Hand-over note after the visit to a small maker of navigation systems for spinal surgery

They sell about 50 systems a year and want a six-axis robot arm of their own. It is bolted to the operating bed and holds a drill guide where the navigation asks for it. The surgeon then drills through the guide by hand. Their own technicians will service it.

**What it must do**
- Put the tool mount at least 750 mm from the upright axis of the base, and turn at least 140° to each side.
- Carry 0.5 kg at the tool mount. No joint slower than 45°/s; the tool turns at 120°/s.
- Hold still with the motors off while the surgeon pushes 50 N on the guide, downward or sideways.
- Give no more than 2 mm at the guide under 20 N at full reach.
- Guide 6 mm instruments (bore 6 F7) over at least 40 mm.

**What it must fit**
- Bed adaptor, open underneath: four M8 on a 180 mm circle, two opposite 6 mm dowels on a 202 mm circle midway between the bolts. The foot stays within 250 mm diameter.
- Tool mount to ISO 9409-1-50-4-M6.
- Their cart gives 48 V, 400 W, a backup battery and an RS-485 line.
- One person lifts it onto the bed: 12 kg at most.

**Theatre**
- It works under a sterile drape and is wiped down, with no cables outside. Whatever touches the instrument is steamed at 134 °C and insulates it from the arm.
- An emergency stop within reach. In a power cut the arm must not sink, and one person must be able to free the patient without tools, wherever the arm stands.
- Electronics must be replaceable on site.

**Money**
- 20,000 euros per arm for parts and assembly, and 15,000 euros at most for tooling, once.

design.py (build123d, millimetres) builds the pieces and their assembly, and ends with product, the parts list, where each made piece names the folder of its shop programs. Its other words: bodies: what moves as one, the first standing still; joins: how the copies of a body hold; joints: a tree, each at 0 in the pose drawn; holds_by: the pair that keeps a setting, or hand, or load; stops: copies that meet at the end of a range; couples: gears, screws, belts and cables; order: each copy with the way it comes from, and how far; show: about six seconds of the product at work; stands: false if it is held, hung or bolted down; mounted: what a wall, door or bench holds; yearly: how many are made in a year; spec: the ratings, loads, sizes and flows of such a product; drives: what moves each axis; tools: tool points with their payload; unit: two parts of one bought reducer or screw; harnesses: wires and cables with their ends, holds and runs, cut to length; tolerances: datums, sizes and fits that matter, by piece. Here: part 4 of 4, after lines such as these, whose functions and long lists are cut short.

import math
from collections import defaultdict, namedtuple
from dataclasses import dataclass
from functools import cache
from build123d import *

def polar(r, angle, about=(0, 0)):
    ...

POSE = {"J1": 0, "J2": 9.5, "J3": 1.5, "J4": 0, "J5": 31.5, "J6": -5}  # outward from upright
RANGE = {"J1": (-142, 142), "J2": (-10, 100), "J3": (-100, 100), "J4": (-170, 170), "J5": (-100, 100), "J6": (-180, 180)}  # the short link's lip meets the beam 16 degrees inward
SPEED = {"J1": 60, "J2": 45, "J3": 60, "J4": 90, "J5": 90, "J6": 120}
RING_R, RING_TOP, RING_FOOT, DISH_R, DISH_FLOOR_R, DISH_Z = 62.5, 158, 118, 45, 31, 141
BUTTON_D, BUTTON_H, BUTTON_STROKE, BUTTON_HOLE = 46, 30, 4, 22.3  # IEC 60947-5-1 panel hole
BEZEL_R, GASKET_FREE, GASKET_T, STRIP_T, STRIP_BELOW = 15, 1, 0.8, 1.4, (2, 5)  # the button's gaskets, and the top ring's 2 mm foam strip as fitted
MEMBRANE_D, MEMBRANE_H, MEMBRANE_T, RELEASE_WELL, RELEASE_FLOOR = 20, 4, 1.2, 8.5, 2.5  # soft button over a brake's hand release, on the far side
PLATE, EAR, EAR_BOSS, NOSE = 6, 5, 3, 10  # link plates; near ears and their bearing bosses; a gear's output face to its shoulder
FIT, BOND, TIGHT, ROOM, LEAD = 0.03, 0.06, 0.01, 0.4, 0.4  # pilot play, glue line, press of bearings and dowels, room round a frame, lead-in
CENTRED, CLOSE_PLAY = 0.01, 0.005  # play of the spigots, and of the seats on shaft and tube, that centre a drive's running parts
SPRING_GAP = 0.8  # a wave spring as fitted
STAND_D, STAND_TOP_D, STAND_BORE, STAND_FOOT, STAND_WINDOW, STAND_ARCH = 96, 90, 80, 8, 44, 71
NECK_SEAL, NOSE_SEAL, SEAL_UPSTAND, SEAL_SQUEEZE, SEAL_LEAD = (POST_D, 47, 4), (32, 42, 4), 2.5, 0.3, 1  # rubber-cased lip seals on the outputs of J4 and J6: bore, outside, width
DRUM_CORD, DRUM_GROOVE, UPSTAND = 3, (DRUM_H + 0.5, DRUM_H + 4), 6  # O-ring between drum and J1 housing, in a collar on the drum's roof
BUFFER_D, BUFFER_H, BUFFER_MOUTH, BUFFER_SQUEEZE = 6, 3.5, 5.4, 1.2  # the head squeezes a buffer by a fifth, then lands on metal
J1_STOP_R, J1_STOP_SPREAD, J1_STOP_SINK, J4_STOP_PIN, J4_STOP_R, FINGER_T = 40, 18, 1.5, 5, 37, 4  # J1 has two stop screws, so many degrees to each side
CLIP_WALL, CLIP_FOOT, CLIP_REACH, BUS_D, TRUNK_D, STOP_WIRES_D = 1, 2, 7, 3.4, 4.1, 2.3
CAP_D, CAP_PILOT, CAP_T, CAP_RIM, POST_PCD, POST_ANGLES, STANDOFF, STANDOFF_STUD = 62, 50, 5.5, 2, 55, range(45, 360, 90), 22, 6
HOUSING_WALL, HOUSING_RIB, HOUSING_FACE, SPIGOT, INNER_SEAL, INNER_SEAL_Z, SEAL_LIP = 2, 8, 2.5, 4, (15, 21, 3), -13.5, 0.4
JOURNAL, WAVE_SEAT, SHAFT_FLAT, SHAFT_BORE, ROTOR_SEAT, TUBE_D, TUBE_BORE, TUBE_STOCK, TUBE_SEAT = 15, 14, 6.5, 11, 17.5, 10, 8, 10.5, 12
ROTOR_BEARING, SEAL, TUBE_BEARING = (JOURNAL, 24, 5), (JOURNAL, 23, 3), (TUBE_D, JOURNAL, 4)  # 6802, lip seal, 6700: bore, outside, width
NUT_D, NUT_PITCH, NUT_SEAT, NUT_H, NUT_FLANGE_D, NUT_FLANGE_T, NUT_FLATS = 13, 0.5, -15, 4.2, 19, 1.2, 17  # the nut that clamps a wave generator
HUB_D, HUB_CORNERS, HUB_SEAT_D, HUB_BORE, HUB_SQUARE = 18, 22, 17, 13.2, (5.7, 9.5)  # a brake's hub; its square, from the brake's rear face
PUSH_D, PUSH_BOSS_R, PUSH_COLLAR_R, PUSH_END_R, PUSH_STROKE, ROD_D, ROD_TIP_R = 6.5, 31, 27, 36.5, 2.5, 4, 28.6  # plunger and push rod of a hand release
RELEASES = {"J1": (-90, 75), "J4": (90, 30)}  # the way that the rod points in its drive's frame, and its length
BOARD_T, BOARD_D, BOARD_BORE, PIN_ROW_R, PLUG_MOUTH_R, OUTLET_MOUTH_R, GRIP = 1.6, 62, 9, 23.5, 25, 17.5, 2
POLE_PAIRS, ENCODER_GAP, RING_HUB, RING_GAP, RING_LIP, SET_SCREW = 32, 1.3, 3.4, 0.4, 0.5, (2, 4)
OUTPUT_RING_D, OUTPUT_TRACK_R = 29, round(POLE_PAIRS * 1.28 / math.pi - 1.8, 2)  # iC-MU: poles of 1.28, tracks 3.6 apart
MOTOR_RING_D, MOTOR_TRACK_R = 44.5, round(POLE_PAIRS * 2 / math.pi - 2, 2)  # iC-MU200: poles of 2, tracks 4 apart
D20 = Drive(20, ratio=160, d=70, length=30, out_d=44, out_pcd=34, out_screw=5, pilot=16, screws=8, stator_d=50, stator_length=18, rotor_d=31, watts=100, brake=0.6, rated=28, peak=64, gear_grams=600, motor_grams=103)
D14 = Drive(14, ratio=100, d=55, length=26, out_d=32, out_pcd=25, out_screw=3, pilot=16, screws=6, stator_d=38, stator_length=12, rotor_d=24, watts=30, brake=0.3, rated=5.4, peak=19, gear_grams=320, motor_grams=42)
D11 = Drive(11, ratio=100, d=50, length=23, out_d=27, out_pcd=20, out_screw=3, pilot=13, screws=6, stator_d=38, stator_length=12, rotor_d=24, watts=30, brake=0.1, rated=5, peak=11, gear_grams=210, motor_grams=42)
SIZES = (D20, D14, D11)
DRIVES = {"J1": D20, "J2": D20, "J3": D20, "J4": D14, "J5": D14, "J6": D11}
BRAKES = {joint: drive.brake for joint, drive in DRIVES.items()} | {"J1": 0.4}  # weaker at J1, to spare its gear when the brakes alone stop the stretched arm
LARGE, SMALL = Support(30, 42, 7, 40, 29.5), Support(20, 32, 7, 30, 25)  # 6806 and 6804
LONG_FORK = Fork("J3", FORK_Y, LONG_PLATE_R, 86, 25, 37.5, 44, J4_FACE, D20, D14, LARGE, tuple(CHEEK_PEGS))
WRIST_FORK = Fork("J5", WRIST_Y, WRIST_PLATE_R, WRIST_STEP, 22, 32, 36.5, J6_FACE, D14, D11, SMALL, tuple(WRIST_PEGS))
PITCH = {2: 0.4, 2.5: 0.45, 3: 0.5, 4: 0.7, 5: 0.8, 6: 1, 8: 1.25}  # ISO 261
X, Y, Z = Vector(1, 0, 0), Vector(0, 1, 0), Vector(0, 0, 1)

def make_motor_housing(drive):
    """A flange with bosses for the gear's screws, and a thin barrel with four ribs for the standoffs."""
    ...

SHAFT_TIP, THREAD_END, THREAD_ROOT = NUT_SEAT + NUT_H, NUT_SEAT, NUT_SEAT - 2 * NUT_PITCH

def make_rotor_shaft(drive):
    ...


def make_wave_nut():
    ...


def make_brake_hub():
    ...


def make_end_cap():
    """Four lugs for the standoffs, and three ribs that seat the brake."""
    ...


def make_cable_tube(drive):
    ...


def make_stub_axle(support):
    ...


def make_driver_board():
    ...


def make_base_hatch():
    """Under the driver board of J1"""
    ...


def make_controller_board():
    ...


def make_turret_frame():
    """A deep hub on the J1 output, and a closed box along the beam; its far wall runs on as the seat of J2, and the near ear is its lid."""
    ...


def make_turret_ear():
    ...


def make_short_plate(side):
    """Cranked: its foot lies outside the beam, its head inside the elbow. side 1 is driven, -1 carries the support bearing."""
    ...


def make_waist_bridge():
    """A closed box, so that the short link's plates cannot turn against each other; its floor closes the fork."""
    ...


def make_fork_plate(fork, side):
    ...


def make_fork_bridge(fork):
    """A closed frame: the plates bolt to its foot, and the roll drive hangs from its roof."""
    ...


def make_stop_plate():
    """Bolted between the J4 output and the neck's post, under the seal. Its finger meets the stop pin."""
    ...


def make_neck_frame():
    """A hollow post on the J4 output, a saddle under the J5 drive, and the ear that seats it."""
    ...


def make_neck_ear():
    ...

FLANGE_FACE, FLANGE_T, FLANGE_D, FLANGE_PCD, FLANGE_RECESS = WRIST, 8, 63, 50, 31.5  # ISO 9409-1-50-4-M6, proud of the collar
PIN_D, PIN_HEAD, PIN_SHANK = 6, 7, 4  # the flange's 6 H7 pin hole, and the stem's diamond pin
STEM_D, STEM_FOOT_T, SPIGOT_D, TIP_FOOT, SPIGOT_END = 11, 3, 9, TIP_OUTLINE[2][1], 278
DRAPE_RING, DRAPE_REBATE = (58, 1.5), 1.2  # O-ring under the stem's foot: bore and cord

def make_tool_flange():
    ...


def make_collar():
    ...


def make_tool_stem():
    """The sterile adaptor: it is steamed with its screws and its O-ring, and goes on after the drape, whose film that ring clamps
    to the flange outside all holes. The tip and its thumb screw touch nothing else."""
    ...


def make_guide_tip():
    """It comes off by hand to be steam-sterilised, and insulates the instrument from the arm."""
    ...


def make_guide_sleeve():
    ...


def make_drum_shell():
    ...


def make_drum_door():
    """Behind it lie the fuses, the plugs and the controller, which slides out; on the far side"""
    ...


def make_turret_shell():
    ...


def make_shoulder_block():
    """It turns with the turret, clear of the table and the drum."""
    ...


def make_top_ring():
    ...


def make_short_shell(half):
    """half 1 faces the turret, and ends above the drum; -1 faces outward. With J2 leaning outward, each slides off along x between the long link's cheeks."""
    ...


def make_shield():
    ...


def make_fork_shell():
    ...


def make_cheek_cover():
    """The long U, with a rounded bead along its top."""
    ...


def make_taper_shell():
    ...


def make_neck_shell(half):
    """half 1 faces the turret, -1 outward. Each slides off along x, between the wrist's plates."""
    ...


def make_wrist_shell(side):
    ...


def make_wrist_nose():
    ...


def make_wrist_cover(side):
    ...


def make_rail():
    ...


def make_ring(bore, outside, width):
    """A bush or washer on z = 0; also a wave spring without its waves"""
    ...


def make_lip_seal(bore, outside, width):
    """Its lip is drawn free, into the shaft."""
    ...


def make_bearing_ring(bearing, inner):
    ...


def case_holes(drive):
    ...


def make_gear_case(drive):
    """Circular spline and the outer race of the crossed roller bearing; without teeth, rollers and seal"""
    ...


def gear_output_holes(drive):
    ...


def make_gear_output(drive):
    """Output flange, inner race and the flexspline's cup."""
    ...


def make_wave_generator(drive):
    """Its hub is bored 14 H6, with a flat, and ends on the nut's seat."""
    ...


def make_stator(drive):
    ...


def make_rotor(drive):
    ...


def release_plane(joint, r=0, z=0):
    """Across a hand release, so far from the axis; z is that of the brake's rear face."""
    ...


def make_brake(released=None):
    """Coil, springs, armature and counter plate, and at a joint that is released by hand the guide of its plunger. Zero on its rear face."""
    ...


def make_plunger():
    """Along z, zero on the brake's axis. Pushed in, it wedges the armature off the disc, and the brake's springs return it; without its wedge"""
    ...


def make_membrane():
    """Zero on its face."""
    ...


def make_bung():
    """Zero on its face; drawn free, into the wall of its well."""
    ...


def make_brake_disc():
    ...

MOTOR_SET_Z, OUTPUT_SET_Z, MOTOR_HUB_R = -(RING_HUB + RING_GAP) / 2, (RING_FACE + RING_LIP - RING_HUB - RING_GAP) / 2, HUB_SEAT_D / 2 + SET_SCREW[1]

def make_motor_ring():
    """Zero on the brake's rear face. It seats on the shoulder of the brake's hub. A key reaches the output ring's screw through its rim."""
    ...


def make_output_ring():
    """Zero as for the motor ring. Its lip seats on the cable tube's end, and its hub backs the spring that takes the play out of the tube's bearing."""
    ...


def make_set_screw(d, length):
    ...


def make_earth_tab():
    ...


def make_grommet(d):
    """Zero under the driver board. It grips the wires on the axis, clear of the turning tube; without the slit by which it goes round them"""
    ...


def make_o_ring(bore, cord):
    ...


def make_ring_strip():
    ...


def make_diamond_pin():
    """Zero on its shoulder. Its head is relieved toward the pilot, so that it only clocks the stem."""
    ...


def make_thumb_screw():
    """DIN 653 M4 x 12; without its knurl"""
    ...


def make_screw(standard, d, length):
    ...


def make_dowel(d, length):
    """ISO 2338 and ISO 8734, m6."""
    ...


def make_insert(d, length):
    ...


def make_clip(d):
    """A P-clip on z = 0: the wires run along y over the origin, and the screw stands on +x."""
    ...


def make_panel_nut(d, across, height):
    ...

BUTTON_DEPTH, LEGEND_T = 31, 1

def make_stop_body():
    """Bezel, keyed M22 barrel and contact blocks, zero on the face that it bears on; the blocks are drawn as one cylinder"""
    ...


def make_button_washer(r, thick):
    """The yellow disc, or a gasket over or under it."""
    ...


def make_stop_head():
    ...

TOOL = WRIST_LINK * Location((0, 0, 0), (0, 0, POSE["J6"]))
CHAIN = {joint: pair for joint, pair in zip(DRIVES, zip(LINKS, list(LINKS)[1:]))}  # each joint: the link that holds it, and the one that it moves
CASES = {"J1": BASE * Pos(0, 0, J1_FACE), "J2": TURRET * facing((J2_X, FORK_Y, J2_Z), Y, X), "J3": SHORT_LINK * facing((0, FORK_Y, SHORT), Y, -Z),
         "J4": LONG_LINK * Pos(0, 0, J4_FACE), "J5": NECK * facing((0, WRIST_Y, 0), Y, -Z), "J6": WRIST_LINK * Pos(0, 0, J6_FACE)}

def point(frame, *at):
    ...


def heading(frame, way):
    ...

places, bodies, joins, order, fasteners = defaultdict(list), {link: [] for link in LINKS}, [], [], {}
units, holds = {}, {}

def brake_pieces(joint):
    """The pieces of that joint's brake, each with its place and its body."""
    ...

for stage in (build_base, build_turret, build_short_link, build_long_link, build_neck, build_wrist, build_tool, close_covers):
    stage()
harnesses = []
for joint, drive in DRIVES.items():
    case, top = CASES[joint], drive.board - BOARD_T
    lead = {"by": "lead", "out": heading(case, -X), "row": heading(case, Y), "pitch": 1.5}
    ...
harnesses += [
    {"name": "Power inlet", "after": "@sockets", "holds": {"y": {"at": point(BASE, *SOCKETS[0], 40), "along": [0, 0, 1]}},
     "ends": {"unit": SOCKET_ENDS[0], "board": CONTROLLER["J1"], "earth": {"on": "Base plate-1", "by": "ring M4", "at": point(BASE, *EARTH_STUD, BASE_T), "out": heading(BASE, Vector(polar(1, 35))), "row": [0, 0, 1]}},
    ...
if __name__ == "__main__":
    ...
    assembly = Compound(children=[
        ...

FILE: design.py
        *[place * make_motor_housing(D20) for place in places["Motor housing 20"]],  # Motor housing 20
        *[place * make_lip_seal(*SEAL) for place in places["Lip seal"]],  # Lip seal
        *[place * make_stator(D20) for place in places["Stator 20"]],  # Stator 20
        *[place * make_rotor_shaft(D20) for place in places["Rotor shaft 20"]],  # Rotor shaft 20
        *[place * make_rotor(D20) for place in places["Rotor 20"]],  # Rotor 20
        *[place * make_bearing_ring(ROTOR_BEARING, inner=True) for place in places["Rotor bearing inner ring"]],  # Rotor bearing inner ring
        *[place * make_bearing_ring(ROTOR_BEARING, inner=False) for place in places["Rotor bearing outer ring"]],  # Rotor bearing outer ring
        *[place * make_ring(20.5, 23.8, SPRING_GAP) for place in places["Rotor wave spring"]],  # Rotor wave spring
        *[place * make_end_cap() for place in places["End cap"]],  # End cap
        *[place * make_brake_hub() for place in places["Brake hub"]],  # Brake hub
        *[place * make_bearing_ring(TUBE_BEARING, inner=False) for place in places["Tube bearing outer ring"]],  # Tube bearing outer ring
        *[place * make_bearing_ring(TUBE_BEARING, inner=True) for place in places["Tube bearing inner ring"]],  # Tube bearing inner ring
        *[place * make_brake("J1") for place in places["Brake 0.4 Nm with release"]],  # Brake 0.4 Nm with release
        *[place * make_brake_disc() for place in places["Brake disc 0.4 Nm with release"]],  # Brake disc 0.4 Nm with release
        *[place * make_plunger() for place in places["Brake plunger 0.4 Nm"]],  # Brake plunger 0.4 Nm
        *[place * make_brake() for place in places["Brake 0.6 Nm"]],  # Brake 0.6 Nm
        *[place * make_brake_disc() for place in places["Brake disc 0.6 Nm"]],  # Brake disc 0.6 Nm
        *[place * make_screw("ISO4762", 2.5, 12) for place in places["Cap screw M2.5x12"]],  # Cap screw M2.5x12
        *[place * make_motor_ring() for place in places["Motor encoder ring"]],  # Motor encoder ring
        *[place * make_set_screw(*SET_SCREW) for place in places["Set screw M2x4"]],  # Set screw M2x4
        *[place * make_o_ring(D20.spigot_d, 1) for place in places["O-ring 20"]],  # O-ring 20
        *[place * make_gear_case(D20) for place in places["Gear case 20"]],  # Gear case 20
        *[place * make_lip_seal(*INNER_SEAL) for place in places["Inner seal 20"]],  # Inner seal 20
        *[place * make_gear_output(D20) for place in places["Flexspline and output 20"]],  # Flexspline and output 20
        *[place * make_wave_generator(D20) for place in places["Wave generator 20"]],  # Wave generator 20
        *[place * make_wave_nut() for place in places["Wave generator nut"]],  # Wave generator nut
        *[place * make_screw("ISO4762", 3, 16) for place in places["Cap screw M3x16"]],  # Cap screw M3x16
        *[place * make_dowel(3, 10) for place in places["Dowel 3x10"]],  # Dowel 3x10
        *[place * make_cable_tube(D20) for place in places["Cable tube 20"]],  # Cable tube 20
        *[place * make_ring(TUBE_D + 0.2, HUB_BORE - 2 * ROOM, SPRING_GAP) for place in places["Tube wave spring"]],  # Tube wave spring
        *[place * make_output_ring() for place in places["Output encoder ring"]],  # Output encoder ring
        *[place * make_driver_board() for place in places["Driver board"]],  # Driver board
        *[place * make_screw("ISO4762", 2.5, 6) for place in places["Cap screw M2.5x6"]],  # Cap screw M2.5x6
        *[place * make_earth_tab() for place in places["Earth tab"]],  # Earth tab
        *[place * make_grommet(TRUNK_D) for place in places["Grommet 4.1"]],  # Grommet 4.1
        *[place * make_screw("ISO4762", 3, 12) for place in places["Cap screw M3x12"]],  # Cap screw M3x12
        *[place * make_screw("ISO4762", 4, 12) for place in places["Cap screw M4x12"]],  # Cap screw M4x12
        *[place * make_clip(STOP_WIRES_D) for place in places["Wire clip 2.3"]],  # Wire clip 2.3
        *[place * make_controller_board() for place in places["Controller board"]],  # Controller board
        *[place * make_drum_shell() for place in places["Drum shell"]],  # Drum shell
        *[place * make_insert(4, 8) for place in places["Insert M4"]],  # Insert M4
        *[place * make_insert(3, 6) for place in places["Insert M3"]],  # Insert M3
        *[place * make_o_ring(STAND_TOP_D, DRUM_CORD) for place in places["Drum O-ring"]],  # Drum O-ring
        *[place * make_screw("ISO4762", 4, 75) for place in places["Cap screw M4x75"]],  # Cap screw M4x75
        *[place * make_membrane() for place in places["Release button"]],  # Release button
        *[place * make_turret_frame() for place in places["Turret frame"]],  # Turret frame
        *[place * make_grommet(BUS_D) for place in places["Grommet 3.4"]],  # Grommet 3.4
        *[place * make_turret_ear() for place in places["Turret ear"]],  # Turret ear
        *[place * make_bearing_ring(LARGE, inner=False) for place in places["Support bearing 30 outer ring"]],  # Support bearing 30 outer ring
        *[place * make_bearing_ring(LARGE, inner=True) for place in places["Support bearing 30 inner ring"]],  # Support bearing 30 inner ring
        *[place * make_screw("ISO10642", 4, 12) for place in places["Countersunk screw M4x12"]],  # Countersunk screw M4x12
        *[place * make_screw("ISO4762", 5, 6) for place in places["Cap screw M5x6"]],  # Cap screw M5x6
        *[place * make_screw("ISO4762", 5, 16) for place in places["Cap screw M5x16"]],  # Cap screw M5x16
        *[place * make_clip(TRUNK_D) for place in places["Wire clip 4.1"]],  # Wire clip 4.1
        *[place * make_shoulder_block() for place in places["Shoulder block"]],  # Shoulder block
        *[place * make_screw("ISO10642", 3, 8) for place in places["Countersunk screw M3x8"]],  # Countersunk screw M3x8
        *[place * make_turret_shell() for place in places["Turret shell"]],  # Turret shell
        *[place * make_waist_bridge() for place in places["Waist bridge"]],  # Waist bridge
        *[place * make_short_plate(1) for place in places["Short drive plate"]],  # Short drive plate
        *[place * make_ring(TUBE_BORE, TUBE_D - BOND, NOSE + PLATE) for place in places["Wire bush"]],  # Wire bush
        *[place * make_ring(TUBE_BORE, TUBE_D - BOND, 4) for place in places["Waist bush"]],  # Waist bush
        *[place * make_screw("ISO4762", 5, 14) for place in places["Cap screw M5x14"]],  # Cap screw M5x14
        *[place * make_clip(BUS_D) for place in places["Wire clip 3.4"]],  # Wire clip 3.4
        *[place * make_short_plate(-1) for place in places["Short support plate"]],  # Short support plate
        *[place * make_ring(LARGE.bore + 0.2, LARGE.bore + 2.8, SPRING_GAP) for place in places["Axle wave spring 30"]],  # Axle wave spring 30
        *[place * make_stub_axle(LARGE) for place in places["Stub axle 30"]],  # Stub axle 30
        *[place * make_short_shell(1) for place in places["Inner short link shell"]],  # Inner short link shell
        *[place * make_short_shell(-1) for place in places["Outer short link shell"]],  # Outer short link shell
        *[place * make_fork_bridge(LONG_FORK) for place in places["Long bridge"]],  # Long bridge
        *[place * make_motor_housing(D14) for place in places["Motor housing 14"]],  # Motor housing 14
        *[place * make_stator(D14) for place in places["Stator 14"]],  # Stator 14
        *[place * make_rotor_shaft(D14) for place in places["Rotor shaft 14"]],  # Rotor shaft 14
        *[place * make_rotor(D14) for place in places["Rotor 14"]],  # Rotor 14
        *[place * make_brake("J4") for place in places["Brake 0.3 Nm with release"]],  # Brake 0.3 Nm with release
        *[place * make_brake_disc() for place in places["Brake disc 0.3 Nm with release"]],  # Brake disc 0.3 Nm with release
        *[place * make_plunger() for place in places["Brake plunger 0.3 Nm"]],  # Brake plunger 0.3 Nm
        *[place * make_brake() for place in places["Brake 0.3 Nm"]],  # Brake 0.3 Nm
        *[place * make_brake_disc() for place in places["Brake disc 0.3 Nm"]],  # Brake disc 0.3 Nm
        *[place * make_o_ring(D14.spigot_d, 1) for place in places["O-ring 14"]],  # O-ring 14
        *[place * make_gear_case(D14) for place in places["Gear case 14"]],  # Gear case 14
        *[place * make_lip_seal(*INNER_SEAL) for place in places["Inner seal 14"]],  # Inner seal 14
        *[place * make_gear_output(D14) for place in places["Flexspline and output 14"]],  # Flexspline and output 14
        *[place * make_wave_generator(D14) for place in places["Wave generator 14"]],  # Wave generator 14
        *[place * make_dowel(3, 14) for place in places["Dowel 3x14"]],  # Dowel 3x14
        *[place * make_cable_tube(D14) for place in places["Cable tube 14"]],  # Cable tube 14
        *[place * make_dowel(J4_STOP_PIN, 16) for place in places["Stop pin"]],  # Stop pin
        *[place * make_fork_shell() for place in places["Fork shell"]],  # Fork shell
        *[place * make_fork_plate(LONG_FORK, 1) for place in places["Long drive plate"]],  # Long drive plate
        *[place * make_screw("ISO4762", 4, 14) for place in places["Cap screw M4x14"]],  # Cap screw M4x14
        *[place * make_fork_plate(LONG_FORK, -1) for place in places["Long support plate"]],  # Long support plate
        *[place * make_stop_plate() for place in places["Stop plate"]],  # Stop plate
        *[place * make_taper_shell() for place in places["Taper shell"]],  # Taper shell
        *[place * make_bung() for place in places["Screw well plug"]],  # Screw well plug
        *[place * make_lip_seal(*NECK_SEAL) for place in places["Neck seal"]],  # Neck seal
        *[place * make_screw("ISO4762", 4, 30) for place in places["Cap screw M4x30"]],  # Cap screw M4x30
        *[place * make_neck_frame() for place in places["Neck frame"]],  # Neck frame
        *[place * make_neck_ear() for place in places["Neck ear"]],  # Neck ear
        *[place * make_bearing_ring(SMALL, inner=False) for place in places["Support bearing 20 outer ring"]],  # Support bearing 20 outer ring
        *[place * make_bearing_ring(SMALL, inner=True) for place in places["Support bearing 20 inner ring"]],  # Support bearing 20 inner ring
        *[place * make_screw("ISO10642", 3, 12) for place in places["Countersunk screw M3x12"]],  # Countersunk screw M3x12
        *[place * make_neck_shell(1) for place in places["Inner neck shell"]],  # Inner neck shell
        *[place * make_neck_shell(-1) for place in places["Outer neck shell"]],  # Outer neck shell
        *[place * make_fork_bridge(WRIST_FORK) for place in places["Wrist bridge"]],  # Wrist bridge
        *[place * make_motor_housing(D11) for place in places["Motor housing 11"]],  # Motor housing 11
        *[place * make_stator(D11) for place in places["Stator 11"]],  # Stator 11
        *[place * make_rotor_shaft(D11) for place in places["Rotor shaft 11"]],  # Rotor shaft 11
        *[place * make_rotor(D11) for place in places["Rotor 11"]],  # Rotor 11
        *[place * make_brake() for place in places["Brake 0.1 Nm"]],  # Brake 0.1 Nm
        *[place * make_brake_disc() for place in places["Brake disc 0.1 Nm"]],  # Brake disc 0.1 Nm
        *[place * make_o_ring(D11.spigot_d, 1) for place in places["O-ring 11"]],  # O-ring 11
        *[place * make_gear_case(D11) for place in places["Gear case 11"]],  # Gear case 11
        *[place * make_lip_seal(*INNER_SEAL) for place in places["Inner seal 11"]],  # Inner seal 11
        *[place * make_gear_output(D11) for place in places["Flexspline and output 11"]],  # Flexspline and output 11
        *[place * make_wave_generator(D11) for place in places["Wave generator 11"]],  # Wave generator 11
        *[place * make_cable_tube(D11) for place in places["Cable tube 11"]],  # Cable tube 11
        *[place * make_fork_plate(WRIST_FORK, 1) for place in places["Wrist drive plate"]],  # Wrist drive plate
        *[place * make_fork_plate(WRIST_FORK, -1) for place in places["Wrist support plate"]],  # Wrist support plate
        *[place * make_ring(SMALL.bore + 0.2, SMALL.bore + 2.8, SPRING_GAP) for place in places["Axle wave spring 20"]],  # Axle wave spring 20
        *[place * make_stub_axle(SMALL) for place in places["Stub axle 20"]],  # Stub axle 20
        *[place * make_wrist_nose() for place in places["Wrist nose"]],  # Wrist nose
        *[place * make_lip_seal(*NOSE_SEAL) for place in places["Nose seal"]],  # Nose seal
        *[place * make_wrist_shell(1) for place in places["Far wrist shell"]],  # Far wrist shell
        *[place * make_wrist_shell(-1) for place in places["Near wrist shell"]],  # Near wrist shell
        *[place * make_rail() for place in places["Rail"]],  # Rail
        *[place * make_wrist_cover(1) for place in places["Far wrist cover"]],  # Far wrist cover
        *[place * make_wrist_cover(-1) for place in places["Near wrist cover"]],  # Near wrist cover
        *[place * make_tool_flange() for place in places["Tool flange"]],  # Tool flange
        *[place * make_collar() for place in places["Collar"]],  # Collar
        *[place * make_tool_stem() for place in places["Tool stem"]],  # Tool stem
        *[place * make_diamond_pin() for place in places["Diamond pin"]],  # Diamond pin
        *[place * make_dowel(3, 10) for place in places["Tip pin"]],  # Tip pin
        *[place * make_o_ring(*DRAPE_RING) for place in places["Drape O-ring"]],  # Drape O-ring
        *[place * make_screw("ISO7380", 6, 10) for place in places["Stainless button screw M6x10"]],  # Stainless button screw M6x10
        *[place * make_guide_tip() for place in places["Guide tip"]],  # Guide tip
        *[place * make_guide_sleeve() for place in places["Guide sleeve"]],  # Guide sleeve
        *[place * make_thumb_screw() for place in places["Thumb screw"]],  # Thumb screw
        *[place * make_top_ring() for place in places["Top ring"]],  # Top ring
        *[place * make_ring_strip() for place in places["Foam strip"]],  # Foam strip
        *[place * make_button_washer(BEZEL_R, GASKET_FREE) for place in places["Button gasket"]],  # Button gasket
        *[place * make_button_washer(30, LEGEND_T) for place in places["Yellow disc"]],  # Yellow disc
        *[place * make_stop_body() for place in places["Stop button body"]],  # Stop button body
        *[place * make_stop_head() for place in places["Stop button head"]],  # Stop button head
        *[place * make_panel_nut(22, 28, 5) for place in places["Stop button nut"]],  # Stop button nut
        *[place * make_shield() for place in places["Shield"]],  # Shield
        *[place * make_cheek_cover() for place in places["Cheek cover"]],  # Cheek cover
        *[place * make_drum_door() for place in places["Drum door"]],  # Drum door
        *[place * make_base_hatch() for place in places["Base hatch"]],  # Base hatch
        *[place * make_screw("ISO7380", 3, 6) for place in places["Button screw with thread lock M3x6"]],  # Button screw with thread lock M3x6
    ])


def made(name, material, finish, **more):
    return {name: {"folder": name.lower().replace(" ", "_"), "material": material, "finish": finish, **more}}


def bought(name, what, material, finish, grams, **more):
    return {name: {"bought": what, "material": material, "finish": finish, "grams": grams, **more}}


def thread(male, d, pitch, z0, z1, x=0, y=0):
    return {"male": male, "d": d, "pitch": pitch, "from": [x, y, z0], "to": [x, y, z1]}


def set_thread(r0, r1, z):
    return {"male": False, "d": SET_SCREW[0], "pitch": PITCH[SET_SCREW[0]], "from": [r0, 0, z], "to": [r1, 0, z]}


def tapped(group):
    return [thread(False, h.d, PITCH[h.d], h.at.Z, h.at.Z - h.depth, h.at.X, h.at.Y) for h in group]


ALUMINIUM, STEEL, WHITE = "aluminium 6061-T6", "alloy steel 42CrMo4", "white paint"
pieces = dict(fasteners)
for name in ("Drum shell", "Drum door", "Turret shell", "Shoulder block", "Top ring", "Inner short link shell", "Outer short link shell", "Shield", "Fork shell", "Cheek cover", "Taper shell",
             "Inner neck shell", "Outer neck shell", "Far wrist shell", "Near wrist shell", "Wrist nose", "Far wrist cover", "Near wrist cover", "Rail"):
    pieces |= made(name, "PA12", WHITE)
for name in ("Short drive plate", "Short support plate", "Waist bridge", "Long drive plate", "Long support plate", "Wrist drive plate", "Wrist support plate", "Wrist bridge"):
    pieces |= made(name, ALUMINIUM, WHITE)
for name in ("Base plate", "J1 housing", "Turret frame", "Turret ear", "Long bridge", "Stop plate", "Neck frame", "Neck ear", "End cap", "Tool flange", "Collar"):
    pieces |= made(name, ALUMINIUM, "anodised aluminium")
for name in ("Socket plate", "Base hatch"):
    pieces |= made(name, "aluminium 5052-H32", "anodised aluminium")
pieces |= made("Tool stem", "titanium grade 2", "titanium") | made("Guide tip", "PPSU", "white plastic") | made("Guide sleeve", "stainless steel 420", "stainless")
pieces |= made("Driver board", "FR4", "green plastic") | made("Controller board", "FR4", "green plastic")
pieces |= made("Brake hub", STEEL, "blackened steel") | made("Wave generator nut", STEEL, "blackened steel", threads=[thread(False, NUT_D, NUT_PITCH, 0, NUT_H)])

for drive in SIZES:
    size = drive.size
    gear = f"flat strain wave reducer size {size}, {drive.ratio}:1, with crossed roller output bearing, centre bore and inner seal"
    motor = f"frameless brushless motor {drive.stator_d} x {drive.stator_length}, 48 V {drive.watts} W"
    pieces |= made(f"Motor housing {size}", ALUMINIUM, "anodised aluminium") | made(f"Cable tube {size}", ALUMINIUM, "hard anodised aluminium")
    pieces |= made(f"Rotor shaft {size}", STEEL, "blackened steel", threads=[thread(True, NUT_D, NUT_PITCH, SHAFT_TIP, THREAD_END)])
    pieces |= bought(f"Gear case {size}", gear, "steel", "steel", round(0.64 * drive.gear_grams), threads=tapped(case_holes(drive)["mount"]))
    pieces |= bought(f"Flexspline and output {size}", gear, "steel", "steel", round(0.28 * drive.gear_grams), threads=tapped(gear_output_holes(drive)["bolts"]))
    pieces |= bought(f"Wave generator {size}", gear, "steel", "steel", round(0.08 * drive.gear_grams)) | bought(f"Inner seal {size}", gear, "rubber NBR", "black rubber", 1)
    pieces |= bought(f"Stator {size}", motor, "steel", "copper", round(0.75 * drive.motor_grams)) | bought(f"Rotor {size}", motor, "steel", "blackened steel", round(0.25 * drive.motor_grams))
    pieces[f"O-ring {size}"] = {"bought": f"ORING {drive.spigot_d}x1", "material": "rubber NBR", "finish": "black rubber"}
for joint, drive in DRIVES.items():
    brake = f"spring-applied brake {BRAKES[joint]} N m for a square hub, 48 V 4 W" + ", with a self-returning hand release" * (joint in RELEASES)
    body, friction, *plunger = [piece for piece, _, _ in brake_pieces(joint)]
    pieces |= bought(body, brake, "steel", "zinc steel", 50 + round(50 * BRAKES[joint]) + 4 * len(plunger)) | bought(friction, brake, "steel", "blackened steel", 5)
    for piece in plunger:
        pieces |= bought(piece, brake, "steel", "zinc steel", 2.5, threads=[thread(False, ROD_D, PITCH[ROD_D], PUSH_END_R, ROD_TIP_R - 1.5)])
for ring in ("inner ring", "outer ring"):
    pieces |= bought(f"Rotor bearing {ring}", "ball bearing 6802-ZZ C3 15x24x5", "steel", "steel", 3.7)  # C3 keeps some play once it is pressed on
    pieces[f"Support bearing 20 {ring}"] = {"bought": "BEARING 6804"}
    pieces |= bought(f"Support bearing 30 {ring}", "ball bearing 6806-2RS 30x42x7", "steel", "steel", 12) | bought(f"Tube bearing {ring}", "ball bearing 6700-ZZ 10x15x4", "steel", "steel", 1)
for support in (LARGE, SMALL):
    pieces |= made(f"Stub axle {support.bore}", "aluminium 7075-T6", "anodised aluminium")
    pieces |= bought(f"Axle wave spring {support.bore}", f"wave spring washer for a {support.bore} mm shaft, free height 1.6", "spring steel", "steel", 0.5, flexible=True)
# The rotor's spring holds it forward against the wave generator's thrust
pieces |= bought("Rotor wave spring", f"wave spring washer for a 24 mm bore, 3 waves, 0.5 thick, free height 1.4, 90 N at {SPRING_GAP}", "spring steel", "steel", 0.45, flexible=True)
pieces |= bought("Tube wave spring", f"wave spring washer for a 10 mm shaft, 3 waves, 0.15 thick, free height 1.2, 9 N at {SPRING_GAP}", "spring steel", "steel", 0.05, flexible=True)
for name, seal, grams in (("Neck seal", NECK_SEAL, 3.5), ("Nose seal", NOSE_SEAL, 3.7)):
    pieces |= bought(name, "radial shaft seal {}x{}x{} NBR".format(*seal), "rubber NBR", "black rubber", grams)
pieces |= bought("Release button", f"polyurethane membrane button cap {MEMBRANE_D}x{MEMBRANE_H}, 60 Shore A", "TPU", "white rubber", 0.7)
pieces |= bought("Screw well plug", "silicone blanking plug for a 6.5 mm hole", "silicone", "white rubber", 0.25)
pieces["Drape O-ring"] = {"bought": "ORING {}x{}".format(*DRAPE_RING), "material": "silicone", "finish": "white rubber"}
for name, standard in (("Tip pin", "ISO2338 3x10"), ("Stainless button screw M6x10", "ISO7380 M6x10")):
    pieces[name] = {"bought": standard, "material": "stainless steel 316", "finish": "stainless"}
pieces |= bought("Lip seal", "radial shaft seal 15x23x3 NBR", "rubber NBR", "black rubber", 1.5)
pieces |= bought("Motor encoder ring", f"nonius magnet ring on a hub, {MOTOR_RING_D} mm, {POLE_PAIRS} pole pairs of 2 x 2 mm", "aluminium", "dark grey plastic", 13, threads=[set_thread(HUB_SEAT_D / 2, MOTOR_HUB_R, MOTOR_SET_Z)])
pieces |= bought("Output encoder ring", f"nonius magnet ring on a hub, {OUTPUT_RING_D} mm, {POLE_PAIRS} pole pairs of 2 x 1.28 mm", "aluminium", "dark grey plastic", 5, threads=[set_thread(TUBE_D / 2, OUTPUT_RING_D / 2, OUTPUT_SET_Z)])
pieces["Set screw M2x4"] = {"bought": "ISO4026 M2x4"}
pieces |= bought("Standoff", f"hexagon standoff M2.5x{STANDOFF}, male and female, aluminium", "aluminium", "aluminium", 1, threads=[thread(True, 2.5, 0.45, 0, -STANDOFF_STUD), thread(False, 2.5, 0.45, STANDOFF, STANDOFF - 7)])
pieces |= bought("Wire bush", "nylon cable bush 8x10x16", "PA6", "black plastic", 0.5) | bought("Waist bush", "nylon cable bush 8x10x4", "PA6", "black plastic", 0.1)
pieces |= bought("Earth tab", "twin blade terminal 2.8 x 0.8 with an M2.5 eye, tinned", "brass", "nickel", 0.6)
pieces |= bought("Stop pin", "hardened dowel pin 5x16, ISO 8734", "steel", "steel", 2.4)
pieces |= bought("Stop buffer", f"polyurethane buffer {BUFFER_D}x{BUFFER_H}, 90 Shore A", "TPU", "black rubber", 0.1)
pieces |= bought("Diamond pin", f"diamond locating pin, head {PIN_D} g6 x {PIN_HEAD}, shank {PIN_SHANK} m6 x {STEM_FOOT_T}, hardened", "stainless steel 420", "stainless", 1.5)
pieces |= bought("Thumb screw", "knurled thumb screw DIN 653 M4x12, stainless", "stainless steel 304", "stainless", 6, threads=[thread(True, 4, 0.7, 0, -12)])
pieces["Drum O-ring"] = {"bought": f"ORING {STAND_TOP_D}x{DRUM_CORD}", "material": "rubber EPDM", "finish": "black rubber"}
pieces |= bought("Foam strip", "self-adhesive closed-cell EPDM foam strip 3x2", "foam", "black rubber", 0.4)
pieces |= bought("Button gasket", "panel gasket for a 22 mm button, 30x1", "rubber EPDM", "black rubber", 0.4)
for d in (BUS_D, TRUNK_D):
    pieces |= bought(f"Grommet {d}", f"strain relief grommet for {d} mm in a {BOARD_BORE} mm hole", "rubber EPDM", "black rubber", 0.3)
for d in (BUS_D, TRUNK_D, STOP_WIRES_D):
    pieces |= bought(f"Wire clip {d}", f"nylon P-clip for {d} mm", "PA6", "black plastic", 0.2)
pieces |= bought("Power socket", "M12 power panel socket, L-coded, 4 pins and earth, 63 V 12 A, with leads", "brass", "nickel", 18, threads=[thread(True, 16, 1.5, 0, 9)])
pieces |= bought("Data socket", "M12 panel socket, A-coded, 4 pins, with leads", "brass", "nickel", 16, threads=[thread(True, 16, 1.5, 0, 9)])
pieces |= bought("Socket nut", "panel nut M16x1.5", "brass", "nickel", 3, threads=[thread(False, 16, 1.5, 0, 3)])
pieces |= bought("Braking resistor", "aluminium-housed resistor 22 ohm 25 W", "aluminium", "gold", 14)
STOP_BUTTON = "emergency stop switch 22 mm, IP65, latching, twist to release, 3 NC, 60 V 1 A DC-13, with a PicoBlade 4 and a JST PH 2 socket"
pieces |= bought("Stop button body", STOP_BUTTON, "PA6", "black plastic", 25, threads=[thread(True, 22, 1, 0, -14)]) | bought("Stop button head", STOP_BUTTON, "PC", "#b5121b plastic", 15)
pieces |= bought("Stop button nut", "panel nut M22x1", "PA6", "black plastic", 2, threads=[thread(False, 22, 1, 0, 5)])
pieces |= bought("Yellow disc", "yellow backing plate for a stop button, 60 mm", "PC", "#d9a521 plastic", 3)


def close_fit(d, z, size, **more):
    return {"at": [*polar(d / 2, POST_ANGLES[0]), z], "size": size, **more}


# The seats that centre a wave generator in its gear, and an output ring over its chip.
IN_LINE = 0.015
tolerances = {"End cap": {"features": [close_fit(CAP_PILOT + BOND - CENTRED, 0.5, "h6"), close_fit(ROTOR_BEARING[1], -1, "H6", position=IN_LINE)]}}
for drive in SIZES:
    front = -drive.length
    tolerances[f"Motor housing {drive.size}"] = {"features": [close_fit(drive.spigot_d - CENTRED, front + SPIGOT / 2, "h6"), close_fit(ROTOR_BEARING[1], front - ROTOR_BEARING[2] / 2, "H6", position=IN_LINE),
                                                              close_fit(CAP_PILOT + BOND, drive.rear + 1, "H6")]}
    tolerances[f"Rotor shaft {drive.size}"] = {"features": [close_fit(WAVE_SEAT - CLOSE_PLAY, drive.wave_rear + 1, "h5", ra=0.4)]}
    tolerances[f"Cable tube {drive.size}"] = {"features": [close_fit(TUBE_D - CLOSE_PLAY, drive.brake_rear + TUBE_BEARING[2] / 2, "h6", ra=0.8)]}

product = {
    "name": "Six-axis surgical guide robot arm",
    "yearly": 50,
    "pieces": pieces,
    "bodies": bodies,
    "joins": joins,
    "joints": [*[{"name": joint, "type": "hinge", "on": fixed, "moves": moving, "at": point(CASES[joint], 0, 0, 0), "axis": heading(CASES[joint], -Z if joint in ("J2", "J3", "J5") else Z),
                  "range": [end - POSE[joint] for end in RANGE[joint]]} for joint, (fixed, moving) in CHAIN.items()],
               *[{"name": f"{joint} rotor", "type": "hinge", "on": fixed, "moves": f"{joint} rotor", "at": point(CASES[joint], 0, 0, DRIVES[joint].stator_front),
                  "axis": heading(CASES[joint], -Z if joint in ("J2", "J3", "J5") else Z)} for joint, (fixed, _) in CHAIN.items()],
               {"name": "stop", "type": "slide", "on": "turret", "moves": "stop button", "at": [0, 0, DISH_Z], "axis": [0, 0, -1], "range": [0, BUTTON_STROKE], "holds_by": ["Stop button body-1", "Stop button head-1"]},
               *[{"name": f"{joint} release", "type": "slide", "on": CHAIN[joint][0], "moves": f"{joint} release", "at": point(CASES[joint], *release_plane(joint, PUSH_BOSS_R, DRIVES[joint].brake_rear).origin),
                  "axis": heading(CASES[joint], -release_plane(joint).z_dir), "range": [0, PUSH_STROKE], "holds_by": [units[joint]["brake"], units[joint]["plunger"]]} for joint in RELEASES]],
    "stops": [{"joint": "stop", "at": end, "between": ["Stop button head-1", "Stop button body-1"]} for end in (0, BUTTON_STROKE)]
             + [{"joint": f"{joint} release", "at": end, "between": [units[joint]["plunger"], units[joint]["brake"]]} for joint in RELEASES for end in (0, PUSH_STROKE)],
    "couples": [{"follows": f"{joint} rotor", "drive": joint, "ratio": -DRIVES[joint].ratio, "between": [unit["wave"], unit["output"]], "unit": True} for joint, unit in units.items()],
    "drives": [{"joint": joint, "by": [units[joint]["stator"], units[joint]["rotor"]], "rated": drive.rated, "peak": drive.peak, "speed": SPEED[joint], "brake": True} for joint, drive in DRIVES.items()],
    "tools": [{"on": "Tool flange-1", "at": point(TOOL, 0, 0, FLANGE_FACE), "payload_kg": 0.5}],
    "harnesses": harnesses,
    "tolerances": tolerances,
    "order": order,
    "show": [{"move": {"J1": 35, "J2": 35, "J3": 40, "J5": -25}, "seconds": 1.5}, {"move": {"J4": 40, "J6": -70, "J5": 10}, "seconds": 1},
             {"move": {"J1": -35, "J2": 60, "J3": -20, "J4": -40, "J5": 25, "J6": 60}, "seconds": 2}, {"move": dict.fromkeys(DRIVES, 0), "seconds": 2}],
    "stands": False,  # its weight lies outside the drum: four M8 hold it to the bed's adaptor
    "mounted": ["Base plate-1"],
    "spec": {"grams": 8700, "volts": 48, "watts": 400, "mates": [["Base plate-1", "PCD 180"], ["Tool flange-1", "PCD 50"]],
             "loads": [{"on": "Guide tip-1", "newtons": 50, "way": way} for way in ([0, 0, -1], [0, 1, 0])]},
}
